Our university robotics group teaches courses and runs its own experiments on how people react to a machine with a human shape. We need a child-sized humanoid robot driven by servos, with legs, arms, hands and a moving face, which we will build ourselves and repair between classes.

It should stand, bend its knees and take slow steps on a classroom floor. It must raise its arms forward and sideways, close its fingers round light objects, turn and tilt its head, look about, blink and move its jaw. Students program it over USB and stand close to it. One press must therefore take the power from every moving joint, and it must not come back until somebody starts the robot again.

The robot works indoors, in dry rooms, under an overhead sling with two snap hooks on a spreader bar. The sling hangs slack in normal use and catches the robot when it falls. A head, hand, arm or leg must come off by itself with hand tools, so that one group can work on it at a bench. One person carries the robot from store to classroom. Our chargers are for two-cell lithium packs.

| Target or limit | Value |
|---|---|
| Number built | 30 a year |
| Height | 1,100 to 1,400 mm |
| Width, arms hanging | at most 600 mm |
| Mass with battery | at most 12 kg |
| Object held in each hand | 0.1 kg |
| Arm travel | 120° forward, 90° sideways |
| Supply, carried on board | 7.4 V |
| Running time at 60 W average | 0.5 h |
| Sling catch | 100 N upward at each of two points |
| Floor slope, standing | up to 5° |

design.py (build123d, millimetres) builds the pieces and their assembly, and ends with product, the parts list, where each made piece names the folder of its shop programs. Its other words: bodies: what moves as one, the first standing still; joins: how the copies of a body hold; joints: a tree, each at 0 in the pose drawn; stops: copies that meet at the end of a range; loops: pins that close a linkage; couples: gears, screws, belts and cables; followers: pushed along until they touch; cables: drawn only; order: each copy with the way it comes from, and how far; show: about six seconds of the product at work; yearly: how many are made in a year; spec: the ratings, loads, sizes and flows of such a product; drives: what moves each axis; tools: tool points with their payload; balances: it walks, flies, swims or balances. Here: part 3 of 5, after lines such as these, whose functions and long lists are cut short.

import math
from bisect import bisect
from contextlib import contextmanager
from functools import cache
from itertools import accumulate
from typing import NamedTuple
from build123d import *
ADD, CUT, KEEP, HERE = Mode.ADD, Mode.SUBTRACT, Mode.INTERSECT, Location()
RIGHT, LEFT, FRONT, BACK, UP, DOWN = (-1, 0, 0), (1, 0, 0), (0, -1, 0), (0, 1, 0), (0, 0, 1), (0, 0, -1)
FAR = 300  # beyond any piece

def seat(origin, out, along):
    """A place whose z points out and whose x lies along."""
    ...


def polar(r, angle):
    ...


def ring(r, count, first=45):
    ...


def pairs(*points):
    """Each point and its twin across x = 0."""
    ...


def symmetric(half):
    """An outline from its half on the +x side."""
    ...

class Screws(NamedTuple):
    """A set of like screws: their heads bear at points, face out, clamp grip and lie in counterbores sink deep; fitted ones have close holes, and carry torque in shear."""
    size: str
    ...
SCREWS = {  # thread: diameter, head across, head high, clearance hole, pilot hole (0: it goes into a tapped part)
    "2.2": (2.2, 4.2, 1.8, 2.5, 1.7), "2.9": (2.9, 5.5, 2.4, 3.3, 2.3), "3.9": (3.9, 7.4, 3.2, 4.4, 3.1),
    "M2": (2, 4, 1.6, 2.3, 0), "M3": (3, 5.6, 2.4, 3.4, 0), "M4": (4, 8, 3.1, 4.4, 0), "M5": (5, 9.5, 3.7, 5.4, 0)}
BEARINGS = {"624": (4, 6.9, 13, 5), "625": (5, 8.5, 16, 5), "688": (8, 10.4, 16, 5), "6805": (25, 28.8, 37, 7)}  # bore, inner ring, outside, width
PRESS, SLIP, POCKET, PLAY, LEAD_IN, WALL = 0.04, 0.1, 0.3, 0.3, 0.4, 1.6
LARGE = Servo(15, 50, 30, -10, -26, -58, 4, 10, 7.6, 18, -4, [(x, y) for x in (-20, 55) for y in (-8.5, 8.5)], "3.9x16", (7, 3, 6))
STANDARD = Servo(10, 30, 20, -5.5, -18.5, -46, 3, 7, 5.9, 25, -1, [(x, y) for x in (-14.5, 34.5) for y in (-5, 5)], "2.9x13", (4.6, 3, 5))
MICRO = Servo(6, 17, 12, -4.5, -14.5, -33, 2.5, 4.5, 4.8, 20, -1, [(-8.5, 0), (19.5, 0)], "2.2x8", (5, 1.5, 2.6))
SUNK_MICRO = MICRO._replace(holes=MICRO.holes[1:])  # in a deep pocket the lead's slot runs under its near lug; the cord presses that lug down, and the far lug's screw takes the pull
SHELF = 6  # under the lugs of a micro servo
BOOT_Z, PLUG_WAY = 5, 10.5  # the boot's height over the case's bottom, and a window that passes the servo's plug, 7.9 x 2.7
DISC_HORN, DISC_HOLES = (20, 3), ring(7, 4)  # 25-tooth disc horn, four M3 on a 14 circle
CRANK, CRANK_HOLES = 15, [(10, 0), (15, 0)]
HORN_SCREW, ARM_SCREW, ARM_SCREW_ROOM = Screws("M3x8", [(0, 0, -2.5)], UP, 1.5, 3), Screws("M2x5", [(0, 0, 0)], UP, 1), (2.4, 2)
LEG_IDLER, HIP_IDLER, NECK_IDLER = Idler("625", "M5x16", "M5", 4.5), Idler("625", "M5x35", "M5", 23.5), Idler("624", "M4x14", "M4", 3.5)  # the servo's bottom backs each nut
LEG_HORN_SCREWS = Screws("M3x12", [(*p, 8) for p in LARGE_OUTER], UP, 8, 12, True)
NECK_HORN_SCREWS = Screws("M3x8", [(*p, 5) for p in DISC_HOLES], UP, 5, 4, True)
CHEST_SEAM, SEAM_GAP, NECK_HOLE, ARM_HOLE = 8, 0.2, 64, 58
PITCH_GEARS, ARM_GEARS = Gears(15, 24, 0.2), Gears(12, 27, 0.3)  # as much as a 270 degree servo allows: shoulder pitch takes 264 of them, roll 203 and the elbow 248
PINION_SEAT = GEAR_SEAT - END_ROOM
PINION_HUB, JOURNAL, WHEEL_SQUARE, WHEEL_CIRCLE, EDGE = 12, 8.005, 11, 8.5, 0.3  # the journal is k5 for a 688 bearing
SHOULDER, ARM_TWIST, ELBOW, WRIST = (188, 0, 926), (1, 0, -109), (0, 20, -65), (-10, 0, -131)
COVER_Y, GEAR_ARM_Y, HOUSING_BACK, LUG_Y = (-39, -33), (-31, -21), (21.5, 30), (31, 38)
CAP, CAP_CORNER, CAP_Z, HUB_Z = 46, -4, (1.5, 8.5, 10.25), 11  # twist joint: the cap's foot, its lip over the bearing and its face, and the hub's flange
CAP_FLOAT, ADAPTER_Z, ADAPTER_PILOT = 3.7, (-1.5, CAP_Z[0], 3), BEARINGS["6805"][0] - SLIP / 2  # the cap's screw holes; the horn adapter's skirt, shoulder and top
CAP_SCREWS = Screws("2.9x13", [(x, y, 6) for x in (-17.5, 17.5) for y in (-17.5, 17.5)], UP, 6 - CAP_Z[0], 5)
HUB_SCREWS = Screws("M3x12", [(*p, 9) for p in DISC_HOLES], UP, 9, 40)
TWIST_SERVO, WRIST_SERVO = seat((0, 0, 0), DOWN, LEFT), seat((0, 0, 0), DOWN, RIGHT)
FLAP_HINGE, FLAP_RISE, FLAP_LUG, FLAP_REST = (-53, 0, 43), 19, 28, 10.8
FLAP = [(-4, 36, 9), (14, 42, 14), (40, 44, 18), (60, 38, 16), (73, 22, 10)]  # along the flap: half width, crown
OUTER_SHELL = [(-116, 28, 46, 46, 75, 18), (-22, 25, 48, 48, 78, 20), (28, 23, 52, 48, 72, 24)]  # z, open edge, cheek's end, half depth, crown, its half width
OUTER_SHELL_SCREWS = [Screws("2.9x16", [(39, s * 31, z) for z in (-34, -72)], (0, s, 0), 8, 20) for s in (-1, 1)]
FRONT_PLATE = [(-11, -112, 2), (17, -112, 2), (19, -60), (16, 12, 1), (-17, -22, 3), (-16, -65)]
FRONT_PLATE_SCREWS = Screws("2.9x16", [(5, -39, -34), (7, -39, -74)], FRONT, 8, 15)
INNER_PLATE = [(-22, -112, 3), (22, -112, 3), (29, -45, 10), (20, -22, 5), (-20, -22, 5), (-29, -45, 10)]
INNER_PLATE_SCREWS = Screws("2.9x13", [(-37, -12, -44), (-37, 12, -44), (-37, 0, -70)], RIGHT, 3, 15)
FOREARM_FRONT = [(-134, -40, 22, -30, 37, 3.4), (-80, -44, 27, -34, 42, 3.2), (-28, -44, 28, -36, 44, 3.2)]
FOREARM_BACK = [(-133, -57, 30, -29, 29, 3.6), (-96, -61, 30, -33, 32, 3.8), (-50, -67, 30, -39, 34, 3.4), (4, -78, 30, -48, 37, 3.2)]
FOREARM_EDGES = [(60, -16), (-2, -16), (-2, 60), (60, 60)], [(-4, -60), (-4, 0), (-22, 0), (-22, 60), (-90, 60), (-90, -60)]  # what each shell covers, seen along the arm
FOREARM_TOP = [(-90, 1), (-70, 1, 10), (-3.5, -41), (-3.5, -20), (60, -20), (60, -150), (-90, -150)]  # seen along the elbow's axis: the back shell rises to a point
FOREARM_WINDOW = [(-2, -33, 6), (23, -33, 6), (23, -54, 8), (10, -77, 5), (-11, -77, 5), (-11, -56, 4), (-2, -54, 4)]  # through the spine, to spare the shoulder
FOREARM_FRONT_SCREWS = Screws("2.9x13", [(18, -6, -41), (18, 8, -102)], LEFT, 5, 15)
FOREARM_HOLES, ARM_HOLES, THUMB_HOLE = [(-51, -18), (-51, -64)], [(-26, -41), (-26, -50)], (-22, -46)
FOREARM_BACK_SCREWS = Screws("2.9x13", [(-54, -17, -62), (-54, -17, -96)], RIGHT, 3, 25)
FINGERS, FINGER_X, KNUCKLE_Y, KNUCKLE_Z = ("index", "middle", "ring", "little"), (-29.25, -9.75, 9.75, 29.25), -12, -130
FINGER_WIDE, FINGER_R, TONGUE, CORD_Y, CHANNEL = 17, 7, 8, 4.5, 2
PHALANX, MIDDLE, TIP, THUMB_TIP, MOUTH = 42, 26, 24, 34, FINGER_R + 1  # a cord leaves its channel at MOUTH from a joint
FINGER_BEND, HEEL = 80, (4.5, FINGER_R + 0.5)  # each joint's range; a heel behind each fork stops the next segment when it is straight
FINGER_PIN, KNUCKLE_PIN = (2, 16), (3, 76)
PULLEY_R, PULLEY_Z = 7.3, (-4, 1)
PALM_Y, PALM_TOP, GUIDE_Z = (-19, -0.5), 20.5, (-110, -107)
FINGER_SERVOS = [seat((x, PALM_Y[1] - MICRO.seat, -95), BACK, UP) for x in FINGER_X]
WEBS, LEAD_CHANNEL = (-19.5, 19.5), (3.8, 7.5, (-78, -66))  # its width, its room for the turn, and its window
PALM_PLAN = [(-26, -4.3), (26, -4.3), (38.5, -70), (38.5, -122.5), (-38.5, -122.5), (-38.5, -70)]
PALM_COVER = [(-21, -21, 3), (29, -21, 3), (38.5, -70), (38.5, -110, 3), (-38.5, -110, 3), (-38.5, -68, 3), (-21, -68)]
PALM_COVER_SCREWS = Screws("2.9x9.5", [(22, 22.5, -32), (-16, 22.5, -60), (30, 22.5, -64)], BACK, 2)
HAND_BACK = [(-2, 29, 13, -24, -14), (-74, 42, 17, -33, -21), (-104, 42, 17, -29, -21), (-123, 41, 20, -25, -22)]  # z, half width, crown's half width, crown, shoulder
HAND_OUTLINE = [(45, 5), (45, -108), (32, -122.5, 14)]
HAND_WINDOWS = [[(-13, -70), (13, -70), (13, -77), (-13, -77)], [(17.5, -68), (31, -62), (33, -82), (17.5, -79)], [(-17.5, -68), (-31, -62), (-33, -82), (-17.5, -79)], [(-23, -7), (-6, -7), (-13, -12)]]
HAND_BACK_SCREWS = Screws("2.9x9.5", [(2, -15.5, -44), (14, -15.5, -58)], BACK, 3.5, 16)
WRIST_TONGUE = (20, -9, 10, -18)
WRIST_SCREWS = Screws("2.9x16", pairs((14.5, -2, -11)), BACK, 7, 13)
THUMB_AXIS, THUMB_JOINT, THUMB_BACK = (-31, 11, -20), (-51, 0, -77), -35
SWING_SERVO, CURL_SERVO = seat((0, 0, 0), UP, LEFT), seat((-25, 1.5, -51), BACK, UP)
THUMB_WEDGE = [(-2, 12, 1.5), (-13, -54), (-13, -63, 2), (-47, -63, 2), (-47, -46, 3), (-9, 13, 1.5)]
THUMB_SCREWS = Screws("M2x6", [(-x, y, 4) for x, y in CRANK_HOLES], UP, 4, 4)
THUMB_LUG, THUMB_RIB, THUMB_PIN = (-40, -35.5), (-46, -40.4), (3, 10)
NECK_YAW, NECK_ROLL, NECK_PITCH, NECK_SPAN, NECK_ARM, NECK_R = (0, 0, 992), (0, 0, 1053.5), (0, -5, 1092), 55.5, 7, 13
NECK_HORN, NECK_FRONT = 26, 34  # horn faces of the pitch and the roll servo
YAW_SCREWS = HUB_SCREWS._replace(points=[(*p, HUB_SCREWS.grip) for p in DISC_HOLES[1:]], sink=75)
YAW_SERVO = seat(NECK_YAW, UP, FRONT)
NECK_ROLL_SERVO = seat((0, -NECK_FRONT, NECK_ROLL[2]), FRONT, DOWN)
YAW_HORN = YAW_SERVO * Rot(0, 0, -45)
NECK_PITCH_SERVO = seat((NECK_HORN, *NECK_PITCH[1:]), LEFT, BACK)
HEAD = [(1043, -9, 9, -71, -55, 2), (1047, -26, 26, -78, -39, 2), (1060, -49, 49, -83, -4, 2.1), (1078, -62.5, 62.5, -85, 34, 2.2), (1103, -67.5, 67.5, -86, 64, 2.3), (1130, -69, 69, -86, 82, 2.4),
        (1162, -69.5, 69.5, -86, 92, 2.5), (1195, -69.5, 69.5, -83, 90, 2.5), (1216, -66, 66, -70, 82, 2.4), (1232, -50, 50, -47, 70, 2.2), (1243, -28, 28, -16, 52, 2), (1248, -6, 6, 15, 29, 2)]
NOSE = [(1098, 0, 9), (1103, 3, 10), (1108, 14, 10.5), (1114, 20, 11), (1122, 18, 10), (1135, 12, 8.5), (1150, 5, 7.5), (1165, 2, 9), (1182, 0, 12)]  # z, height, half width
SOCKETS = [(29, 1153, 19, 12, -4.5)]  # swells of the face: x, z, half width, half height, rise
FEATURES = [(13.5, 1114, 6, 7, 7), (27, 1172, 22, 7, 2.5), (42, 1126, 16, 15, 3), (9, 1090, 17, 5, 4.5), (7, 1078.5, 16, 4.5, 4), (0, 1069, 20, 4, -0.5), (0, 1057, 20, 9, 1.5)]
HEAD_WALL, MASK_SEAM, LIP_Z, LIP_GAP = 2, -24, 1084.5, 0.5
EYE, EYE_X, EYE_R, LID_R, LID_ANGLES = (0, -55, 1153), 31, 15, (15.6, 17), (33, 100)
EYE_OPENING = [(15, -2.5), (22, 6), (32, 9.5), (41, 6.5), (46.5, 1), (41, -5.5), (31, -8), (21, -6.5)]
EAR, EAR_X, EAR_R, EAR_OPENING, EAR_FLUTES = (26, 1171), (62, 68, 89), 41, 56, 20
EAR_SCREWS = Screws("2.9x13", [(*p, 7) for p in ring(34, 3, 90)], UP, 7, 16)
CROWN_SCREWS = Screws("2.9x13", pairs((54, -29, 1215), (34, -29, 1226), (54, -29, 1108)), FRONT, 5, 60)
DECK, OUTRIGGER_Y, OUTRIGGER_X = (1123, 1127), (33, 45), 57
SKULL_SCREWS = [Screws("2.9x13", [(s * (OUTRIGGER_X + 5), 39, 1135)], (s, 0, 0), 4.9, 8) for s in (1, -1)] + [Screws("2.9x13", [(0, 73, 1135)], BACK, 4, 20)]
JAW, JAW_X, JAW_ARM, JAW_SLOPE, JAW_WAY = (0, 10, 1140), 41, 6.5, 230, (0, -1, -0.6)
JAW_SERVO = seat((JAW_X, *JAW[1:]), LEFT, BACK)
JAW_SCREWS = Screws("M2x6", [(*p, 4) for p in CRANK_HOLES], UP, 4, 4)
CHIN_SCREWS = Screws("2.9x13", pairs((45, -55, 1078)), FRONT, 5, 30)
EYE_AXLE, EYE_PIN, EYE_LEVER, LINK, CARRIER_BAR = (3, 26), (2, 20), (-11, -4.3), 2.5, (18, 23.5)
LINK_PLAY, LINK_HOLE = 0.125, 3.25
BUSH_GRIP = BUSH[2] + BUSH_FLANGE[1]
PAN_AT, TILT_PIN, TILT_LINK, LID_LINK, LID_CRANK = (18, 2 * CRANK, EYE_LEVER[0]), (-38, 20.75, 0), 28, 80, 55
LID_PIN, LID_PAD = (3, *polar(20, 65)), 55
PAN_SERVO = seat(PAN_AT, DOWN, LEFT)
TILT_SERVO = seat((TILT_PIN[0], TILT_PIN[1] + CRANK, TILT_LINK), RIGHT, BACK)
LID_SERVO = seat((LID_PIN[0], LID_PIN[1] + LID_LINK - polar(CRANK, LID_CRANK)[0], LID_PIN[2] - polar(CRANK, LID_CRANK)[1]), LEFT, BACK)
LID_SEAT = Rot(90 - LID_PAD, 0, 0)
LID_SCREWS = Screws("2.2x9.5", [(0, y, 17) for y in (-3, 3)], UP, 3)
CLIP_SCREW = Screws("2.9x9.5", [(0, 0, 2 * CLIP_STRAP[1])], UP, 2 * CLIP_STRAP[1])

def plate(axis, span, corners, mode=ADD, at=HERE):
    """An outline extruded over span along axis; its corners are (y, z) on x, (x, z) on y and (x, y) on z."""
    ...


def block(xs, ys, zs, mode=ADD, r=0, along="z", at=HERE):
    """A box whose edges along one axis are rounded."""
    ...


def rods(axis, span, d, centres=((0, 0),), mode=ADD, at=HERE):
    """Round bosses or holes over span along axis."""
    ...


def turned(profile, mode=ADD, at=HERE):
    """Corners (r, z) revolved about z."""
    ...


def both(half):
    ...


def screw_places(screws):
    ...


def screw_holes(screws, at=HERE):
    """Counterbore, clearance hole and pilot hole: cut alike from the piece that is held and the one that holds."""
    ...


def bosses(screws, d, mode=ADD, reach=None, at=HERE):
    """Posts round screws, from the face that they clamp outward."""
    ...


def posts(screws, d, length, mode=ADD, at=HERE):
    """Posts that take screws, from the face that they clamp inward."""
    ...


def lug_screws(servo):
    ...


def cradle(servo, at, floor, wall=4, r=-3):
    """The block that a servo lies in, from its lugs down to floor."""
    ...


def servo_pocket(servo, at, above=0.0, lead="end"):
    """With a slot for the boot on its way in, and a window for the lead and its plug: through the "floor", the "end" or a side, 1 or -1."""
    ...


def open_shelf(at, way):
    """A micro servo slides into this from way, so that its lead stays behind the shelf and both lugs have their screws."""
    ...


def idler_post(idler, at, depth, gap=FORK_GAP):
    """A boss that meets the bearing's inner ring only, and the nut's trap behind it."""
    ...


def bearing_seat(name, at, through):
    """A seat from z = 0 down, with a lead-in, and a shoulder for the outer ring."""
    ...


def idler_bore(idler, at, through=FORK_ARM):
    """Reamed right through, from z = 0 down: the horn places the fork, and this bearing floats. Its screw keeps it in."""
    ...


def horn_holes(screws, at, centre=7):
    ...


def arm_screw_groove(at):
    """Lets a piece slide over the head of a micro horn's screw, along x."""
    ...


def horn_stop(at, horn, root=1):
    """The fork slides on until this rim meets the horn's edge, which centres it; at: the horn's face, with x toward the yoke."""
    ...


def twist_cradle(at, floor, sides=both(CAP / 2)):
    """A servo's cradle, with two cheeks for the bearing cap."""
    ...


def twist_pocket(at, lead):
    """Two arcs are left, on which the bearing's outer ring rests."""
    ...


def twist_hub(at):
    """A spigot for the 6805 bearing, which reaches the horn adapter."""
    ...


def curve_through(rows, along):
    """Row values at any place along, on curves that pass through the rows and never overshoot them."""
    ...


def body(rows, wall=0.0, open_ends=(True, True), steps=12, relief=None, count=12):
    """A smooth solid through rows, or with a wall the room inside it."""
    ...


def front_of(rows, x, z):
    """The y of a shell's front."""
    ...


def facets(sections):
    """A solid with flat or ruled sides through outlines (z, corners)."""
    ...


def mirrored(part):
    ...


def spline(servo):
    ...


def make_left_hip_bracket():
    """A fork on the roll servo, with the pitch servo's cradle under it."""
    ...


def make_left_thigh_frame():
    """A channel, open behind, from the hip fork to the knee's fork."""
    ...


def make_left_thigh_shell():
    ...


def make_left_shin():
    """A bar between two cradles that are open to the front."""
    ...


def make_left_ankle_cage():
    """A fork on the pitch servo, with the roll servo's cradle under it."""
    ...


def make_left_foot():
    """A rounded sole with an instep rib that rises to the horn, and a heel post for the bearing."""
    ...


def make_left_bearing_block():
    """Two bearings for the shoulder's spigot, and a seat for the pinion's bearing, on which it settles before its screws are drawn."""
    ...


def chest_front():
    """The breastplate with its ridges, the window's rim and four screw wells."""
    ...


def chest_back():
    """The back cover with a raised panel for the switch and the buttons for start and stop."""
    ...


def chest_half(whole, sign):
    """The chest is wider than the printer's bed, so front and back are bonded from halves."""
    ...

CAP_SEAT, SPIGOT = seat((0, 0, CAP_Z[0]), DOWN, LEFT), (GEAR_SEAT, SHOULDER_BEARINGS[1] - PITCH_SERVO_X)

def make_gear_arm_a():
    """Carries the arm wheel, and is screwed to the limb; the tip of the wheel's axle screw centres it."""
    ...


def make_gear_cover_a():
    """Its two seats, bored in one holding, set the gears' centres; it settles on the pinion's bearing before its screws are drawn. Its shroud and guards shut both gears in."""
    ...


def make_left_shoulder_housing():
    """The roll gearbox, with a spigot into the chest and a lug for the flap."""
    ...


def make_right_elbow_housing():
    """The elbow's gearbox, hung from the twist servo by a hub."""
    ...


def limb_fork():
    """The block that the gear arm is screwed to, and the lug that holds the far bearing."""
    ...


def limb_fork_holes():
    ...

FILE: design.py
@cache
def make_left_upper_arm():
    at, x, inner = Pos(ARM_TWIST) * TWIST_SERVO, ARM_TWIST[0], INNER_PLATE_SCREWS.points[0][0] + INNER_PLATE_SCREWS.grip
    with BuildPart() as frame:
        limb_fork()
        twist_cradle(at, STANDARD.bottom - 5, both(15))
        block((inner, x + CAP / 2), (GEAR_ARM_Y[1], CAP / 2), (-58, -36), r=CAP_CORNER)
        block((inner, x - CAP / 2), both(11), (-78, -58))
        block((inner, x - CAP / 2), both(2), (ARM_TWIST[2] + 2, -78))
        plate("y", both(CAP / 2), [(12, -40), (44, -40, 5.5), (44, -28, 5.5), (12, -28)])
        block((x + 30, 44), both(CAP / 2), (-78, -66), r=5.5, along="y")
        posts(FRONT_PLATE_SCREWS._replace(points=FRONT_PLATE_SCREWS.points[1:]), 9, 17)
        block((inner + 12, x + CAP / 2), (-7, 19), (-54, -41), CUT, r=4, along="x")
        block((x + CAP / 2, FAR), both(12), (-41, -27), CUT, r=4)
        rods("y", (GEAR_ARM_Y[1], GEAR_ARM_Y[1] + 5), 3, ARM_HOLES, CUT)
        twist_pocket(at, -1)
        limb_fork_holes()
        for screws in (*OUTER_SHELL_SCREWS, FRONT_PLATE_SCREWS, INNER_PLATE_SCREWS):
            screw_holes(screws)
    return frame.part


# A twist joint's 6805 is shut in both ways: its outer ring between cradle and cap, its inner ring between horn adapter and hub. So it carries the hanging limb and its
# 1.8 N m of tilt (it bears some 20), and the horn, which goes on without its centre screw here, floats on the spline and gives only torque.
def make_bearing_cap():
    """Its wide holes let the bearing settle on the horn adapter before the screws are drawn."""
    with BuildPart() as cap:
        block(both(CAP / 2), both(CAP / 2), CAP_Z[::2], r=CAP_CORNER)
        bearing_seat("6805", CAP_SEAT, CAP_Z[2])
        screw_holes(CAP_SCREWS)
        rods("z", CAP_Z[::2], CAP_FLOAT, [p[:2] for p in CAP_SCREWS.points], CUT)
    return cap.part


def make_horn_adapter():
    """Its skirt takes the disc horn, and its pilot the 6805 bearing."""
    (skirt, shoulder, top), rim, pilot, recess = ADAPTER_Z, BEARINGS["6805"][1] / 2, ADAPTER_PILOT / 2, (DISC_HORN[0] + SLIP) / 2
    with BuildPart() as adapter:
        turned([(0, 0), (recess, 0), (recess, skirt), (rim, skirt, -EDGE), (rim, shoulder), (pilot, shoulder), (pilot, top, -EDGE), (0, top)])
        rods("z", (0, top), SCREWS["M3"][3], DISC_HOLES, CUT)
    return adapter.part


def make_outer_arm_shell():
    """A faceted channel, creased where it leans in to the shoulder."""
    def channel(w):
        return facets([(z + (k - 1) * bool(w), [(edge - w, w - deep), (cheek - w / 3, w - deep, 6), (crown - w, w / 2 - flat, 8), (crown - w, flat - w / 2, 8), (cheek - w / 3, deep - w, 6), (edge - w, deep - w)])
                       for k, (z, edge, cheek, deep, crown, flat) in enumerate(OUTER_SHELL)])
    with BuildPart() as shell:
        add(channel(0))
        with BuildPart(mode=CUT):
            add(channel(WALL))
            for screws in OUTER_SHELL_SCREWS:
                bosses(screws, 10, CUT)
        plate("y", both(FAR), [(10, 32), (90, 12), (90, 50), (10, 50)], CUT)
        for screws in OUTER_SHELL_SCREWS:
            screw_holes(screws)
    return shell.part


@cache
def make_left_arm_plate():
    """The crowned plate on the front of the upper arm."""
    with BuildPart() as cover:
        plate("y", (-52, -44), FRONT_PLATE)
        rods("z", both(FAR), 130, [(3, 14.5)], KEEP)
        bosses(FRONT_PLATE_SCREWS, 9.5, reach=14)
        screw_holes(FRONT_PLATE_SCREWS)
    return cover.part


@cache
def make_inner_arm_plate():
    with BuildPart() as cover:
        plate("x", (-45, -30), INNER_PLATE)
        rods("z", both(FAR), 84 - 2 * WALL, [(-1, 0)], CUT)
        bosses(INNER_PLATE_SCREWS, 9.5, reach=13)
        rods("z", both(FAR), 84, [(-1, 0)], KEEP)
        screw_holes(INNER_PLATE_SCREWS)
    return cover.part


def make_shoulder_flap():
    """A crowned leaf on two ears; a rib rests it on the gearbox. Drawn about its hinge, as it lies at rest."""
    tilt = Rot(0, -FLAP_RISE, 0)
    bow = lambda x, y, top, down: Edge.make_three_point_arc((x, -y, 8 - down), (x, 0, top - down), (x, y, 8 - down))
    arch = lambda x, y, top: Wire([bow(x, y, top, 0), bow(x, y, top, 3), *(Edge.make_line((x, v, 8), (x, v, 5)) for v in both(y))])
    with BuildPart() as flap:
        add(tilt * Solid.make_loft([arch(*row) for row in FLAP]))
        fillet([edge for edge in flap.edges() if edge.length > 10], 1)
        for s in (1, -1):
            plate("y", (s * (FLAP_LUG + PLAY), s * (FLAP_LUG + 6)), [(-3.5, 7), (-3.5, -4.5, 3.4), (4, -4.5, 3.4), (12, 9)], at=tilt)
        block((27, 31), both(10), (FLAP_REST, 27))
        rods("y", both(FAR), 3 + PLAY, mode=CUT)
    return flap.part


@cache
def make_right_forearm():
    at, x = Pos(WRIST) * WRIST_SERVO, WRIST[0]
    with BuildPart() as spine:
        limb_fork()
        block((x - STANDARD.far - 11, -15), (-19, -15), (-96, -62))
        posts(FOREARM_BACK_SCREWS, 10, 38)
        plate("x", (-15, 13), [(GEAR_ARM_Y[1], -50), (LUG_Y[1], -50), (15, -86), (GEAR_ARM_Y[1], -86)])
        twist_cradle(at, STANDARD.bottom - 3, both(15))
        block((STANDARD.far + 5, STANDARD.far + 11), (-15, -10), (STANDARD.bottom - 3, STANDARD.seat), at=at)
        plate("x", both(FAR), FOREARM_WINDOW, CUT)
        twist_pocket(at, 1)
        limb_fork_holes()
        screw_holes(FOREARM_FRONT_SCREWS)
        screw_holes(FOREARM_BACK_SCREWS)
    return spine.part


def forearm_shell(rows, screws, edge, holes=()):
    with BuildPart() as shell:
        add(body(rows, steps=10))
        with BuildPart(mode=CUT):
            add(body(rows, WALL, steps=10))
            bosses(screws, 10, CUT)
        plate("z", both(FAR), edge, KEEP)
        plate("y", both(FAR), FOREARM_TOP, KEEP)
        for hole in holes:
            rods("y", (-FAR, -25), 5, [hole], CUT)
        screw_holes(screws)
    return shell.part


@cache
def make_right_forearm_front_shell():
    return forearm_shell(FOREARM_FRONT, FOREARM_FRONT_SCREWS, FOREARM_EDGES[0])


@cache
def make_right_forearm_back_shell():
    return forearm_shell(FOREARM_BACK, FOREARM_BACK_SCREWS, FOREARM_EDGES[1], FOREARM_HOLES)


# ================================================================ hands
WRIST_HUB = seat((0, 0, HUB_Z), DOWN, LEFT)


def make_wrist_hub():
    wide, y0, y1, end = WRIST_TONGUE
    with BuildPart() as hub:
        block(both(25), both(19), (-4, 0), r=15)
        plate("y", (y0, y1), [(-wide, -4), (wide, -4), (wide, end, -1), (-wide, end, -1)])
        twist_hub(WRIST_HUB)
        horn_holes(HUB_SCREWS, WRIST_HUB, 4)
        screw_holes(WRIST_SCREWS)
    return hub.part


def hand_skin(wall=0.0, low=-4):
    return facets([(z + (k == 0) * bool(wall) - (k == len(HAND_BACK) - 1) * bool(wall),
                    [(wall - wide, low), (wall - wide, shoulder + wall * 0.7), (wall / 4 - flat, crown + wall), (flat - wall / 4, crown + wall), (wide - wall, shoulder + wall * 0.7), (wide - wall, low)])
                   for k, (z, wide, flat, crown, shoulder) in enumerate(HAND_BACK)])

@cache
def make_left_hand_back():
    """A faceted cover with windows through which the black palm shows."""
    with BuildPart() as cover:
        add(hand_skin())
        with BuildPart(mode=CUT):
            add(hand_skin(2, 0))
            posts(HAND_BACK_SCREWS, 8, 20, CUT)
        plate("y", both(FAR), symmetric(HAND_OUTLINE), KEEP)
        for corners in HAND_WINDOWS:
            plate("y", (-FAR, -17), corners, CUT)
        screw_holes(HAND_BACK_SCREWS)
    return cover.part


def lead_channel(x):
    """Under the hand's back, two finger servos' leads turn into the web between them, run toward the wrist, and come through a window that passes their plugs."""
    (wide, turn, window), ys = LEAD_CHANNEL, (-FAR, PALM_Y[1] + MICRO.bottom - MICRO.seat + PLUG_WAY - 0.5)
    end, pitch = FINGER_SERVOS[0].position.Z - MICRO.near, FINGER_X[1] - FINGER_X[0]
    block((x - pitch / 2, x + pitch / 2), ys, (end - turn, end - 2), CUT)
    block((x - wide / 2, x + wide / 2), ys, (end - turn, window[1]), CUT)
    block((x - wide / 2, x + wide / 2), PALM_Y, window, CUT)


def heel(half, at):
    """Behind a hinge that lies on y and bends toward x."""
    block((-FINGER_R, HEEL[0] - FINGER_R), both(half), (-HEEL[1], 2), r=1.5, along="y", at=at)


def knuckle_slots(centres, y, z):
    """Room for tongues between the ears of a fork."""
    for x in centres:
        block((x - TONGUE / 2 - PLAY, x + TONGUE / 2 + PLAY), (y - 12, y + 14), (z - 10, z + FINGER_R + 0.5), CUT)


@cache
def make_left_palm():
    """Holds five servos; guides each cord down to its knuckle, and anchors each elastic."""
    wide, y0, y1, end = WRIST_TONGUE
    thumb, half = Pos(THUMB_AXIS), PALM_PLAN[2][0]
    with BuildPart() as palm:
        plate("y", PALM_Y, PALM_PLAN)
        add(hand_skin(2 + PLAY, 30), mode=KEEP)
        plate("x", both(KNUCKLE_PIN[1] / 2), [(KNUCKLE_Y - FINGER_R, -122), (KNUCKLE_Y - FINGER_R, KNUCKLE_Z - FINGER_R, FINGER_R), (KNUCKLE_Y + FINGER_R, KNUCKLE_Z - FINGER_R, FINGER_R), (KNUCKLE_Y + FINGER_R, -122)])
        heel(KNUCKLE_PIN[1] / 2, Pos(0, KNUCKLE_Y, KNUCKLE_Z) * Rot(0, 0, 90))
        block(both(half), (PALM_Y[1], PALM_TOP), GUIDE_Z)
        plate("y", (PALM_Y[1], PALM_TOP), [(26, -22), (28.5, -22), (half, -70), (half, -82), (half - 2, -82), (half - 2, -70)])
        posts(PALM_COVER_SCREWS, 8, PALM_TOP - PALM_Y[1])
        plate("z", (MICRO.seat - SHELF, MICRO.seat), [(-4, -12), (23, -12), (23, 6), (-11, 6, 1.5), (-11, -8, 3)], at=thumb)
        plate("z", THUMB_RIB, [(-5, -12), (8, -12), (5, 5, 4.5), (-5, 5, 4.5)], at=thumb)
        block(both(wide + POCKET), (y0, FAR), (end - POCKET, 0), CUT)
        block((-18, -3), (-FAR, PALM_Y[1]), (-58, -42), CUT, r=4, along="y")
        block((-18, 16), (-FAR, PALM_Y[1]), (-33, -23), CUT, r=4, along="y")
        plate("y", (-11, PALM_Y[1]), [(-7, -28, 3), (16, -28, 3), (16, -38, 3), (25, -38, 3), (25, -70, 3), (-7, -70, 3)], CUT)
        knuckle_slots(FINGER_X, KNUCKLE_Y, KNUCKLE_Z)
        open_shelf(thumb * SWING_SERVO, BACK)
        for at in FINGER_SERVOS:
            servo_pocket(SUNK_MICRO, at)
        for x in WEBS:
            lead_channel(x)
        rods("x", both(half), KNUCKLE_PIN[0] + SLIP, [(KNUCKLE_Y, KNUCKLE_Z)], CUT)
        rods("z", (THUMB_RIB[0], THUMB_RIB[1] + 1), THUMB_PIN[0] + SLIP, mode=CUT, at=thumb)
        rods("z", GUIDE_Z, 3, [(x, 11) for x in FINGER_X], CUT)
        rods("z", (0, 20), CHANNEL + 0.5, [(x, 0) for x in FINGER_X], CUT, seat((0, KNUCKLE_Y + CORD_Y, -123.5), (0, 17, 12), LEFT))
        rods("z", (-123, -113), CHANNEL, [(x, KNUCKLE_Y - CORD_Y) for x in FINGER_X], CUT)
        rods("y", (-FAR, KNUCKLE_Y), 4, [(x, -113) for x in FINGER_X], CUT)
        for screws in (PALM_COVER_SCREWS, HAND_BACK_SCREWS, WRIST_SCREWS):
            screw_holes(screws)
    return palm.part


@cache
def make_left_palm_cover():
    with BuildPart() as cover:
        plate("y", (PALM_TOP, PALM_TOP + PALM_COVER_SCREWS.grip), PALM_COVER)
        screw_holes(PALM_COVER_SCREWS)
    return cover.part


@cache
def make_left_thumb_base():
    """A wedge that swings on the horn and a pin, and holds the thumb's own servo."""
    x, _, z = THUMB_JOINT
    deck, half = CURL_SERVO.position.Y + MICRO.seat, FINGER_WIDE / 2
    with BuildPart() as base:
        plate("y", (THUMB_BACK, deck), THUMB_WEDGE)
        plate("y", (deck - 4, 5), [(-14.5, 6), (-14.5, THUMB_LUG[0]), (-18, THUMB_LUG[0]), (-18, -22), (-23, -12), (-19, 6)])
        for zs in ((0, 6), THUMB_LUG):
            plate("z", zs, [(-15, -5), (5, -5, 4.9), (5, 5, 4.9), (-15, 5)])
        block((-19, -14), both(2.8), (-2.4, 0), CUT)
        arm_screw_groove(HERE)
        block((-47, -36), (deck, -half), (-63, -46))
        plate("y", both(half), [(-47, -46), (x - FINGER_R, z + 9), (x - FINGER_R, z - FINGER_R, 6.9), (x + FINGER_R, z - FINGER_R, 6.9), (x + FINGER_R, z + 9), (-36, -61), (-36, -46)])
        heel(half, Pos(THUMB_JOINT))
        block((x - 12, x + 14), both(TONGUE / 2 + PLAY), (z - 10, z + FINGER_R + 0.6), CUT)
        block((x + 4, x + 16), both(CHANNEL), (z, -53), CUT)
        rods("y", both(half), KNUCKLE_PIN[0] + SLIP, [(x, z)], CUT)
        rods("z", THUMB_LUG, THUMB_PIN[0] + PLAY, mode=CUT)
        rods("z", (z, z + 22), CHANNEL, [(x - CORD_Y + 1, 0)], CUT)
        rods("y", (THUMB_BACK, deck), 3.5, [THUMB_HOLE], CUT)  # to push the servo out
        servo_pocket(SUNK_MICRO, CURL_SERVO, 20)
        screw_holes(THUMB_SCREWS)
    return base.part


def finger_segment(length, tip=False):
    """A tongue at the root and a fork or a tip at the end; the cord runs on the palm's side and the elastic on the back. Drawn with its hinge on y, bending toward x."""
    r, half, root = FINGER_R, FINGER_WIDE / 2, -FINGER_R - 0.6
    with BuildPart() as segment:
        if tip:
            plate("y", both(half), [(-r, root), (r, root), (r, 6 - length), (r - 6, -length, 3), (1 - r, -length + 2, 5)])
        else:
            plate("y", both(half), [(-r, root), (r, root), (r, -length - r, r), (-r, -length - r, r)])
            heel(half, Pos(0, 0, -length))
        plate("z", (-FAR, 0), [(-r, -half, 3), (r - 1.5, -half), (r, 1.5 - half), (r, half - 1.5), (r - 1.5, half), (-r, half, 3)], KEEP)
        plate("y", both(TONGUE / 2), [(-r, root), (r, root), (r, r, r), (-r, r, r)])
        with BuildPart(mode=CUT):
            block(both(r), both(CHANNEL / 2), (root, r))
            rods("y", both(CHANNEL), 7, mode=CUT)
        rods("y", both(half), FINGER_PIN[0] + PLAY if length != PHALANX else KNUCKLE_PIN[0] + PLAY, mode=CUT)
        rods("z", (root, 7 - length), CHANNEL, [(CORD_Y, 0), (-CORD_Y, 0)], CUT)
        if tip:
            rods("x", both(r), 4, [(0, 8 - length)], CUT)  # both knots lie here
        else:
            block(both(r), both(TONGUE / 2 + PLAY), (-FAR, -length + r + 0.6), CUT)
            rods("y", both(half), FINGER_PIN[0] + SLIP, [(0, -length)], CUT)
    return segment.part


def make_pulley():
    """With a hole for the cord's knot. The micro servo's spline cuts the printed teeth to shape as its screw draws the pulley on."""
    z0, z1 = PULLEY_Z
    with BuildPart() as pulley:
        turned([(0, z0), (PULLEY_R + 1.2, z0), (PULLEY_R + 1.2, z0 + 0.8), (PULLEY_R - 0.3, z0 + 2.2), (PULLEY_R - 0.3, z1 - 2.2), (PULLEY_R + 1.2, z1 - 0.8), (PULLEY_R + 1.2, z1), (0, z1)])
        plate("z", (z0, MICRO.tip), spline(MICRO), CUT)
        rods("z", (z0, z1), SCREWS["M2"][3], mode=CUT)
        rods("z", (z0 + 2, z1), CHANNEL, [(PULLEY_R - 1, 0)], CUT)
    return pulley.part


# ================================================================ neck and head
def make_neck_block():
    """Stands on the yaw horn and holds the roll servo upright."""
    foot, rear = NECK_YAW[2] + HUB_Z, NECK_SPAN - NECK_FRONT - 1
    with BuildPart() as neck:
        plate("y", (-NECK_FRONT - STANDARD.seat, rear), [(-21, foot), (21, foot), (21, 1050), (14, 1072, 9), (-14, 1072, 9), (-21, 1050)])
        block(both(21), (-22, 0), (foot, foot + 9))
        rods("z", (foot, 1080), NECK_HOLE - 4, mode=KEEP)
        twist_hub(YAW_SERVO)
        idler_post(NECK_IDLER, NECK_ROLL_SERVO * Pos(0, 0, -NECK_SPAN), NECK_SPAN + STANDARD.bottom, 1)
        servo_pocket(STANDARD, NECK_ROLL_SERVO, lead=1)
        screw_holes(YAW_SCREWS, YAW_HORN)
    return neck.part


def neck_arm(at, top, width):
    return [(at[0] - width, top), (at[0] - NECK_R, at[1] - NECK_R, NECK_R - 1), (at[0] + NECK_R, at[1] - NECK_R, NECK_R - 1), (at[0] + width, top)]


def make_neck_fork():
    """Rolls on the neck block, and holds the pitch servo."""
    base, rear = (1075, 1081), NECK_SPAN - NECK_FRONT
    with BuildPart() as fork:
        plate("y", (-NECK_FRONT - NECK_ARM, -NECK_FRONT), [(-21, base[1]), (-21, NECK_ROLL[2] - NECK_R, 6), (21, NECK_ROLL[2] - NECK_R, 6), (21, base[1])])
        plate("y", (rear, rear + NECK_ARM), neck_arm((0, NECK_ROLL[2]), base[1], 15))
        block(both(15), (-NECK_FRONT, rear), base)
        horn_stop(seat(NECK_ROLL_SERVO.position, FRONT, UP), DISC_HORN)
        cradle(STANDARD, NECK_PITCH_SERVO, 1 - NECK_SPAN)
        idler_post(NECK_IDLER, NECK_PITCH_SERVO * Pos(0, 0, -NECK_SPAN), NECK_SPAN + STANDARD.bottom, 1)
        servo_pocket(STANDARD, NECK_PITCH_SERVO, lead=1)
        horn_holes(NECK_HORN_SCREWS, NECK_ROLL_SERVO, 4)
        idler_bore(NECK_IDLER, NECK_ROLL_SERVO * Pos(0, 0, -NECK_SPAN), NECK_ARM)
    return fork.part


JAW_AXLE = seat((-JAW_X, *JAW[1:]), LEFT, BACK)
JAW_HORN = JAW_SERVO * Rot(0, 0, JAW_SLOPE)


def make_head_frame():
    """A deck on a fork, with a wall for each of three face servos, the eyes' post and three arms for the skull."""
    eye, far, side = Pos(EYE), NECK_HORN - NECK_SPAN, OUTRIGGER_X
    with BuildPart() as frame:
        plate("z", DECK, [(-8, -60, 3), (8, -60, 3), (8, -33, 3), (38, -28, 5), (38, 48), (8, 62), (-8, 62), (-40, 48), (-40, -30, 5), (-8, -33, 3)])
        for xs in ((NECK_HORN, NECK_HORN + NECK_ARM), (far - NECK_ARM, far)):
            plate("x", xs, neck_arm(NECK_PITCH[1:], DECK[0], 18))
        horn_stop(seat(NECK_PITCH_SERVO.position, LEFT, UP), DISC_HORN)
        block(both(side - 5), OUTRIGGER_Y, DECK)
        for s in (1, -1):
            plate("y", OUTRIGGER_Y, [(s * (side - 18), DECK[0]), (s * (side - 5), DECK[0]), (s * side, 1130), (s * side, 1141), (s * (side - 14), 1141)])
        plate("x", both(6), [(50, DECK[0]), (62, DECK[0]), (68.8, 1130), (68.8, 1141), (55, 1141)])
        plate("x", both(7.5), [(-4.5, DECK[1] - EYE[2]), (-4.5, 4.5, 4.4), (4.5, 4.5, 4.4), (4.5, DECK[1] - EYE[2])], at=eye)
        block(both(3 + PLAY), both(5), (-8, 5), CUT, at=eye)
        for at in (eye * TILT_SERVO, eye * LID_SERVO, JAW_SERVO):
            x, y, z = (at * Pos(0, 0, MICRO.seat)).position
            behind = (at * Pos(0, 0, MICRO.seat - SHELF)).position.X
            block((x, behind), (y - 11, y + 22.5), (DECK[1], z + MICRO.width / 2))
            open_shelf(at, UP)
        block((1 - JAW_X, 9 - JAW_X), (JAW[1] - 8, JAW[1] + 8), (DECK[0], JAW[2] + 8), r=4, along="x")
        idler_post(NECK_IDLER, JAW_AXLE, 10, 1)
        rods("x", both(8), EYE_AXLE[0] + SLIP, mode=CUT, at=eye)
        rods("z", DECK, 12, [(-22, 40)], CUT)
        horn_holes(NECK_HORN_SCREWS, NECK_PITCH_SERVO, 4)
        idler_bore(NECK_IDLER, NECK_PITCH_SERVO * Pos(0, 0, -NECK_SPAN), NECK_ARM)
        for screws in SKULL_SCREWS:
            screw_holes(screws)
    return frame.part


def make_jaw_bow():
    """Two branches from the servo's horn and the bearing down to the chin."""
    y, z = JAW[1:]
    face = CHIN_SCREWS.points[0][1] + CHIN_SCREWS.grip
    half = [(JAW_X + 2, face + 12), (JAW_X - 1, face), (23, -70, 10)]
    with BuildPart() as bow:
        for s in (1, -1):
            plate("x", (s * JAW_X, s * (JAW_X + JAW_ARM)), [(y - 14, z + 1, 8), (y + 1, z + 16, 9), (y + 15, z + 2, 9), (face + 14, 1073), (face, 1073), (face, 1083)])
            block((s * (JAW_X - 1), s * (JAW_X + 8)), (face, face + 13), (1073, 1083))
        plate("z", (1073, 1079), symmetric(half) + [(-JAW_X + 3, face + 12), (-21, -64, 8), (21, -64, 8), (JAW_X - 3, face + 12)])
        idler_bore(NECK_IDLER, JAW_AXLE, JAW_ARM)
        screw_holes(JAW_SCREWS, JAW_HORN)
        arm_screw_groove(seat(JAW_SERVO.position, LEFT, -Vector(JAW_WAY)))
        screw_holes(CHIN_SCREWS)
    return bow.part


def pivot_screw(point, out, size="2.2x8"):
    """Clamps a link's bush to the face at point."""
    return Screws(size, [Vector(point) + Vector(out) * BUSH_GRIP], out, BUSH_GRIP)


def make_eye_carrier():
    """Tilts on the axle; a tongue carries each eyeball, and a shelf the pan servo."""
    (y0, y1), shelf = CARRIER_BAR, PAN_AT[2] - MICRO.seat
    with BuildPart() as carrier:
        block((TILT_PIN[0], 42), (y0, y1), both(3))
        for s in (1, -1):
            plate("x", (s * 7.8, s * EYE_AXLE[1] / 2), [(-4.5, -4.5, 4.2), (6, -4.5), (9, -3), (y0, -3), (y0, 3), (9, 3), (6, 4.5), (-4.5, 4.5, 4.2)])
            block((s * EYE_X - 3, s * EYE_X + 3), (0, y0), both(3))
        rods("z", both(3), 8, pairs((EYE_X, 0)))
        block((7, 42), (y0, y1), (3, shelf))
        block((7, 42), (y0, PAN_AT[1] + MICRO.width / 2), (shelf, shelf + SHELF), r=-1)
        open_shelf(PAN_SERVO, BACK)
        rods("x", (-FAR, EYE_AXLE[1] / 2), EYE_AXLE[0] + PLAY, mode=CUT)  # the axle goes in through the right tongue
        rods("z", both(3), EYE_PIN[0] + PLAY, pairs((EYE_X, 0)), CUT)
        screw_holes(pivot_screw(TILT_PIN, RIGHT))
    return carrier.part


def make_eyeball():
    with BuildPart() as eye:
        Sphere(EYE_R)
        block(both(EYE_R), (-EYE_R, 8), (EYE_LEVER[0], EYE_R), KEEP)
        turned([(0, EYE_R), (0, EYE_R - 1), (3, EYE_R - 1), (3, EYE_R)], CUT, Rot(90, 0, 0))  # the pupil
        block(both(3), (0, CRANK + 2.8), EYE_LEVER, r=2.8)
        plate("z", both(3 + PLAY), [(-4.4, -4.4, 3), (4.4, -4.4, 3), (9, 9), (-9, 9)], CUT)
        rods("z", both(EYE_R + 1), EYE_PIN[0] + SLIP, mode=CUT)
        screw_holes(pivot_screw((0, CRANK, EYE_LEVER[0]), DOWN))
    return eye.part


def make_tie_bar():
    """Joins both eyes' levers; the pan crank's pin runs in its slot."""
    with BuildPart() as bar:
        block(both(EYE_X + 3.25), both(3.25), (0, LINK), r=3.1)
        block((PAN_AT[0] - 4, PAN_AT[0] + 4), (0, 6.8), (0, LINK), r=3)
        rods("z", (0, LINK), LINK_HOLE, pairs((EYE_X, 0)), CUT)
        block((PAN_AT[0] - LINK_HOLE / 2, PAN_AT[0] + LINK_HOLE / 2), (-LINK_HOLE / 2, 4.8), (0, LINK), CUT, r=1.5)
    return bar.part


def flat_link(length):
    with BuildPart() as link:
        with BuildSketch():
            with Locations((length / 2, 0)):
                SlotCenterToCenter(length, 6.5)
        extrude(amount=LINK)
        rods("z", (0, LINK), LINK_HOLE, [(0, 0), (length, 0)], CUT)
    return link.part


def make_lid_rocker():
    pad = LID_SCREWS.points[0][2] - LID_SCREWS.grip
    with BuildPart() as rocker:
        rods("x", both(LID_PIN[0]), 9)
        plate("x", both(LID_PIN[0]), [(-3.5, 0), (3.5, 0), (6, 7), (6, pad, 1.5), (-6, pad, 1.5), (-6, 7)], at=LID_SEAT)
        plate("x", both(LID_PIN[0]), [(-3, 1.5), (3, -1.5), (LID_PIN[1] + 4.5, LID_PIN[2] + 1.5, 3), (LID_PIN[1] - 1.5, LID_PIN[2] + 4.5, 3)])
        rods("x", both(LID_PIN[0]), EYE_AXLE[0] + PLAY, mode=CUT)
        screw_holes(pivot_screw(LID_PIN, LEFT))
        screw_holes(LID_SCREWS, LID_SEAT)
    return rocker.part


def make_eyelids():
    """Two spherical lids on a bridge."""
    top = LID_SCREWS.points[0][2]
    edge = [(-y, z) for y, z in (polar(r, a) for r, a in ((8, LID_ANGLES[0]), (40, LID_ANGLES[0]), (40, LID_ANGLES[1]), (8, LID_ANGLES[1])))]
    with BuildPart() as lids:
        with Locations(*(Pos(x, 0, 0) * Rot(0, 90, 0) for x in both(EYE_X))):
            Sphere(LID_R[1])
        plate("x", both(FAR), edge, KEEP)
        block(both(EYE_X - 4), both(5.5), (top - LID_SCREWS.grip, top), at=LID_SEAT)
        with Locations(*(Pos(x, 0, 0) * Rot(0, 90, 0) for x in both(EYE_X))):
            Sphere(LID_R[0], mode=CUT)
        screw_holes(LID_SCREWS, LID_SEAT)
    return lids.part


def swells(table, x, z):
    return sum(rise * math.exp(-((z - z0) / high) ** 2) * sum(math.exp(-((x - s * x0) / wide) ** 2) for s in (1, -1)) for x0, z0, wide, high, rise in table)


def face_relief(x, z):
    """Nose, brows, cheeks, lips and chin."""
    _, rise, wide = curve_through(NOSE, [r[0] for r in NOSE])(min(max(z, NOSE[0][0]), NOSE[-1][0]))
    return rise * math.exp(-abs(x / wide) ** 2.4) + swells(SOCKETS + FEATURES, x, z)


@cache
def head_skin():
    return body(HEAD, steps=96, relief=face_relief, count=44)


@cache
def head_room():
    return body(HEAD, HEAD_WALL, (False, False), 36, lambda x, z: swells(SOCKETS, x, z), 24)


def crown_webs(ys, mode):
    """Ties each screw post of mask and skull to the wall beside it."""
    for x, _, z in CROWN_SCREWS.points:
        block((x - math.copysign(4.5, x), x * 1.4), ys, (z - 4.5, z + 4.5 + 12 * (z > EYE[2])), mode, r=3, along="y")


def make_face_mask():
    with BuildPart() as mask:
        add(head_skin())
        block(both(FAR), (-FAR, MASK_SEAM), (LIP_Z + LIP_GAP / 2, 1300), KEEP)
        with BuildPart(mode=CUT):
            add(head_room())
            crown_webs((-FAR, MASK_SEAM), CUT)
        for s in (1, -1):
            rim = [(s * x, -60, EYE[2] + z) for x, z in EYE_OPENING]
            extrude(Face(Wire([Edge.make_spline(rim[:5]), Edge.make_spline(rim[4:] + rim[:1])])), 40, dir=FRONT, mode=CUT)
        seam = [(front_of(HEAD, 0, z) - face_relief(0, z) + 0.5, z) for z in range(1172, 1243, 5)]
        plate("x", both(0.3), [*seam, (seam[-1][0], 1260), (-100, 1260), (-100, seam[0][1])], CUT)
        screw_holes(CROWN_SCREWS)
        for x, _, z in CROWN_SCREWS.points:  # a square mouth where each well runs out of the skin
            out = Vector(x, 0, max(z - DECK[1], 0)).normalized()
            block((0, 12), both(3), (-4, 60), CUT, at=seat((x, front_of(HEAD, x + 3 * out.X, z + 3 * out.Z), z), FRONT, out))
    return mask.part


def make_chin():
    with BuildPart() as chin:
        add(head_skin())
        plate("x", both(FAR), [(-FAR, LIP_Z - LIP_GAP / 2), (MASK_SEAM - 5, LIP_Z - LIP_GAP / 2), (MASK_SEAM - 6, 1080), (-64, 1056, 10), (-65, 1035), (-FAR, 1035)], KEEP)
        with BuildPart(mode=CUT):
            add(head_room())
            bosses(CHIN_SCREWS, 9, CUT)
        screw_holes(CHIN_SCREWS)
    return chin.part


def ear_place(sign):
    return seat((sign * EAR_X[1], *EAR), (sign, 0, 0), (0, sign, 0))


def make_skull():
    """With a flat ring for each ear, and open below for the neck."""
    with BuildPart() as skull:
        add(head_skin())
        plate("x", both(FAR), [(MASK_SEAM, LIP_Z + 1.5), (-2, LIP_Z + 1.5, 10), (5, 1119, 14), (44, 1123, 30), (110, 1098), (110, 1300), (MASK_SEAM, 1300)], KEEP)
        rods("x", both(EAR_X[1]), 2 * EAR_R + 10, [EAR])
        with BuildPart(mode=CUT):
            add(head_room())
            crown_webs((MASK_SEAM - 1, MASK_SEAM + 12), CUT)
            for s in (1, -1):
                rods("x", (s * EAR_X[0], s * FAR), 2 * EAR_R + 8, [EAR], CUT)
            for screws in SKULL_SCREWS:
                bosses(screws, 11, CUT)
        for s in (1, -1):
            rods("x", (s * EAR_X[1], s * FAR), 2 * EAR_R + 13, [EAR], CUT)
            screw_holes(EAR_SCREWS, ear_place(s))
        rods("x", both(FAR), EAR_OPENING, [EAR], CUT)
        for screws in (CROWN_SCREWS, *SKULL_SCREWS):
            screw_holes(screws)
    return skull.part


def make_ear_cover():
    """A fluted drum on a flared foot, with two sunk steps in its face."""
    high, r = EAR_X[2] - EAR_X[1], EAR_R
    with BuildPart() as ear:
        turned([(r - 3.2, 0), (r + 6, 0), (r + 6, 1.5), (r, 8), (r, high, 1.5), (r - 13, high), (r - 14, high - 1), (12, high - 1), (11, high - 2), (0, high - 2), (0, high - 3.5), (r - 3.2, high - 3.5)])
        bosses(EAR_SCREWS, 10, reach=high - 3)
        rods("z", (8, high), 4, ring(r + 0.6, EAR_FLUTES, 0), CUT)
        screw_holes(EAR_SCREWS)
    return ear.part


# ================================================================ mirror images and sizes of one pattern
def make_right_hip_bracket():
    return mirrored(make_left_hip_bracket())


def make_right_thigh_frame():
    return mirrored(make_left_thigh_frame())


def make_right_thigh_shell():
    return mirrored(make_left_thigh_shell())


def make_right_shin():
    return mirrored(make_left_shin())


def make_right_ankle_cage():
    return mirrored(make_left_ankle_cage())


def make_right_foot():
    return mirrored(make_left_foot())


def make_right_bearing_block():
    return mirrored(make_left_bearing_block())


def make_right_shoulder_housing():
    return mirrored(make_left_shoulder_housing())


def make_right_upper_arm():
    return mirrored(make_left_upper_arm())


def make_right_arm_plate():
    return mirrored(make_left_arm_plate())


def make_right_palm():
    return mirrored(make_left_palm())


def make_right_palm_cover():
    return mirrored(make_left_palm_cover())


def make_right_hand_back():
    return mirrored(make_left_hand_back())


def make_right_thumb_base():
    return mirrored(make_left_thumb_base())


def make_left_elbow_housing():
    return mirrored(make_right_elbow_housing())


def make_left_forearm():
    return mirrored(make_right_forearm())


def make_left_forearm_front_shell():
    return mirrored(make_right_forearm_front_shell())


def make_left_forearm_back_shell():
    return mirrored(make_right_forearm_back_shell())


def make_gear_arm_b():
    return mirrored(make_gear_arm_a())


def make_gear_cover_b():
    return mirrored(make_gear_cover_a())


def make_left_chest_shell():
    return chest_half(chest_front(), 1)


def make_right_chest_shell():
    return chest_half(chest_front(), -1)


def make_left_back_cover():
    return chest_half(chest_back(), 1)


def make_right_back_cover():
    return chest_half(chest_back(), -1)


def make_finger_root():
    return finger_segment(PHALANX)


def make_finger_middle():
    return finger_segment(MIDDLE)


def make_finger_tip():
    return finger_segment(TIP, tip=True)


def make_thumb_tip():
    return finger_segment(THUMB_TIP, tip=True)


def make_tilt_link():
    return flat_link(TILT_LINK)


def make_lid_link():
    return flat_link(LID_LINK)


# ================================================================ where each copy sits, on which link, and when it goes in
PLACES, BODIES, STEPS, GROUPS = {}, {"trunk": []}, [[]], []
JOINS, JOINTS, DRIVES, COUPLES, LOOPS, FOLLOWERS, STOPS, TOOLS, CABLES = ([] for _ in range(9))
SERVO_RATING = {"large": (3, 9, 280), "standard": (0.8, 2.4, 430), "micro": (0.07, 0.2, 650)}  # lasting (a third of stall) and stall N m, degrees a second without load
GEAR_YIELD, CORD_YIELD = 0.95, 0.8


class Frame:
    """Coordinates that ride on one link. In a mirrored frame y runs the other way, so that one description serves both sides."""

    def __init__(self, link, place=HERE, mirrored=False):
        self.link, self.place, self.mirrored = link, place, mirrored

    def own(self, v):
        v = Vector(v)
        return Vector(v.X, -v.Y if self.mirrored else v.Y, v.Z)

    def __mul__(self, step):
        p = Plane(step)
        return Frame(self.link, self.place * seat(self.own(p.origin), self.own(p.z_dir), self.own(p.x_dir)), self.mirrored)

    def flipped(self):
        return Frame(self.link, self.place, not self.mirrored)

    def on(self, other):
        return Frame(other.link, self.place, self.mirrored)

    def point(self, p=(0, 0, 0)):
        return [round(v, 4) for v in (self.place * Pos(self.own(p))).position]

    def way(self, v):
        return [round(c, 6) for c in (self.place * Pos(self.own(v).normalized())).position - self.place.position]

    def axis(self, v):
        return [-c if self.mirrored else c for c in self.way(v)]

    def hinge(self, name, at, axis, limits=None, angle=0, **more):
        """The frame of a new link that turns about axis through at, and stands at angle."""
        JOINTS.append({"name": name, "type": "hinge", "on": self.link, "moves": name, "at": self.point(at), "axis": self.axis(axis), **more})
        if limits:
            JOINTS[-1]["range"] = [round(v - angle, 1) for v in limits]
        BODIES[name] = []
        turn = Plane(at, z_dir=axis).location
        return Frame(name, self.place, self.mirrored) * (turn * Rot(0, 0, angle) * turn.inverse())


def copy(piece, frame, twin=HERE):
    """One more copy. A pair of names is a piece and its mirror image; twin turns a piece so that it is its own."""
    name = piece if isinstance(piece, str) else piece[frame.mirrored]
    PLACES.setdefault(name, []).append(frame.place * twin if frame.mirrored else frame.place)
    BODIES[frame.link].append(f"{name}-{len(PLACES[name])}")
    return BODIES[frame.link][-1]


def step(copies, frame, way, travel):
    STEPS[-1].append({"put": list(copies), "from": frame.way(way), "travel": travel} if STEPS[-1] else {"put": list(copies)})


def put(piece, frame, way=UP, travel=40, twin=HERE, lies=HERE):
    step([name := copy(piece, frame * lies.inverse(), twin)], frame, way, travel)
    return name


def handed(name):
    return f"Left {name}", f"Right {name}"


@contextmanager
def aside(name, frame, way, travel):
    """What is put inside is built apart, and then comes in as one."""
    STEPS.append([])
    yield
    GROUPS.append({"group": name, "steps": STEPS.pop()})
    step(["@" + name], frame, way, travel)


def screw_in(screws, frame, well=0, locked=True):
    """A machine screw's thread lock is a nylon patch that runs to its tip, unless a lock nut takes it. All go in dry: liquid locker cracks the prints."""
    names = [copy("Screw " + screws.size + ", thread lock" * (locked and "M" in screws.size), frame * place) for place in screw_places(screws)]
    step(names, frame, screws.out, float(screws.size.split("x")[1]) + 1 + well)
    return names


def clip_loom(piece, frame):
    put(piece, frame, UP, 15)
    screw_in(CLIP_SCREW, frame)


def press_bearing(name, outer, inner, housing, way, shaft=None):
    """outer: the frame of the ring's face at z = 0; inner: the link that the inner ring turns with."""
    rings = [copy(f"Bearing {name} outer ring", outer), copy(f"Bearing {name} inner ring", outer.on(inner))]
    step(rings, outer, way, 10)
    JOINS.append([rings[0], housing, "press"])  # every seat is bored or reamed to PRESS after printing, and every spigot is milled
    return rings[1]


def press_pin(piece, frame, holder, way, travel):
    JOINS.append([put(piece, frame, way, travel), holder, "press"])


def fit_servo(servo, cases, output, fixed, turning, travel=None, way=UP):
    """Case on one frame and output on the other, then the lug screws."""
    parts = [*(copy(case, fixed) for case in cases), copy(output, turning)]
    step(parts, fixed, way, travel or servo.seat - servo.bottom + 4)
    screw_in(lug_screws(servo), fixed)
    return [parts[0], parts[-1]]


def fit_arm_servo(frame, at, turning, way):
    """A micro servo into its open shelf, and then its arm."""
    unit = fit_servo(MICRO, ["Micro servo"], "Micro servo spline", frame * at, turning, MICRO.width + 4, Plane(at).to_local_coords(at.position + Vector(way)))
    put("Micro horn", turning, UP, 6)
    screw_in(ARM_SCREW, turning)
    return unit


def drive(frame, servo, size, ratio=1.0, share=1.0):
    rated, peak, speed = SERVO_RATING[size]
    DRIVES.append({"joint": frame.link, "by": servo, "rated": round(rated * ratio * share, 2), "peak": round(peak * ratio * share, 2), "speed": round(speed / ratio), "brake": False})


def trap_nut(idler, face):
    """face: at the bearing, with z toward the nut."""
    put("Lock nut " + idler.nut, face * Pos(0, 0, idler.nut_depth), UP, 12)


def idler_bearing(idler, face, inner, fork):
    press_bearing(idler.bearing, face * Pos(0, 0, -BEARINGS[idler.bearing][3]), inner, fork, UP)


def idler_screw(idler, face, locked=False):
    screw_in(Screws(idler.screw, [(0, 0, -BEARINGS[idler.bearing][3])], DOWN, 0), face, locked=locked)

class ForkJoint:
    """A servo in a cradle, held by a fork between its horn and a bearing. cradle and fork are frames at the horn, on their two links."""

    def __init__(self, joint, cradle, fork, span, cases, screws=LEG_HORN_SCREWS, idler=LEG_IDLER):
        self.joint, self.cradle, self.fork, self.far, self.cases, self.screws = joint, cradle, fork, Pos(0, 0, -span), cases, screws
        self.large = screws is not NECK_HORN_SCREWS
        self.idler = idler if self.large else NECK_IDLER

    def servo(self):
        trap_nut(self.idler, self.cradle * self.far)
        servo, output, size = (LARGE, "Large servo spline", "large") if self.large else (STANDARD, "Standard servo horn", "standard")
        unit = fit_servo(servo, self.cases, output, self.cradle, self.fork)
        drive(self.joint, unit, size)
        if self.large:
            put("Large horn", self.fork, UP, 10)
            screw_in(HORN_SCREW, self.fork)

    def bearing(self, fork):
        idler_bearing(self.idler, self.fork * self.far, self.cradle, fork)

    def close(self):
        screw_in(self.screws, self.fork)
        idler_screw(self.idler, self.cradle * self.far)


def twist_joint(joint, fixed, turning):
    """Servo, horn adapter, bearing and cap; returns the inner ring, for the hub that follows."""
    drive(joint, fit_servo(STANDARD, ["Standard servo"], "Standard servo horn", fixed, turning, 52), "standard")
    put("Horn adapter", turning, UP, 10)
    with aside(joint.link + " cap", fixed, UP, 12):
        inner = press_bearing("6805", fixed * Pos(0, 0, CAP_Z[0]), turning, put("Bearing cap", fixed), DOWN)
    screw_in(CAP_SCREWS, fixed)
    return inner


class GearDrive:
    """A standard servo whose pinion turns a joint; at: the frame of the servo, phase: the way from the pinion to the wheel, plus the turn that brings it into mesh with the wheel's teeth."""

    def __init__(self, joint, at, angle, phase, sense, gears=ARM_GEARS):
        self.joint, self.at, self.ratio, self.piece = joint, at, -sense * gears.wheel / gears.pinion, "Arm pinion" if gears is ARM_GEARS else "Pinion"
        self.shaft = at.hinge(joint.link + " servo", (0, 0, 0), UP, angle=phase + 180 / gears.pinion + self.ratio * angle)

    def servo(self):
        drive(self.joint, fit_servo(STANDARD, ["Standard servo"], "Standard servo spline", self.at, self.shaft, 48), "standard", abs(self.ratio), GEAR_YIELD)

    def fit_pinion(self):
        """Its bearing is pressed on at the bench, by the inner ring, before it goes on the servo."""
        with aside(self.joint.link + " pinion", self.shaft, UP, 20):
            self.pinion = put(self.piece, self.shaft)
            outer = self.at * Pos(0, 0, PINION_SEAT)
            rings = [copy("Bearing 688 outer ring", outer), copy("Bearing 688 inner ring", outer.on(self.shaft))]
            step(rings, outer, UP, 10)
            JOINS.append([rings[1], self.pinion, "press"])

    def mesh(self, wheel):
        COUPLES.append({"follows": self.shaft.link, "drive": self.joint.link, "ratio": self.ratio, "between": [self.pinion, wheel]})
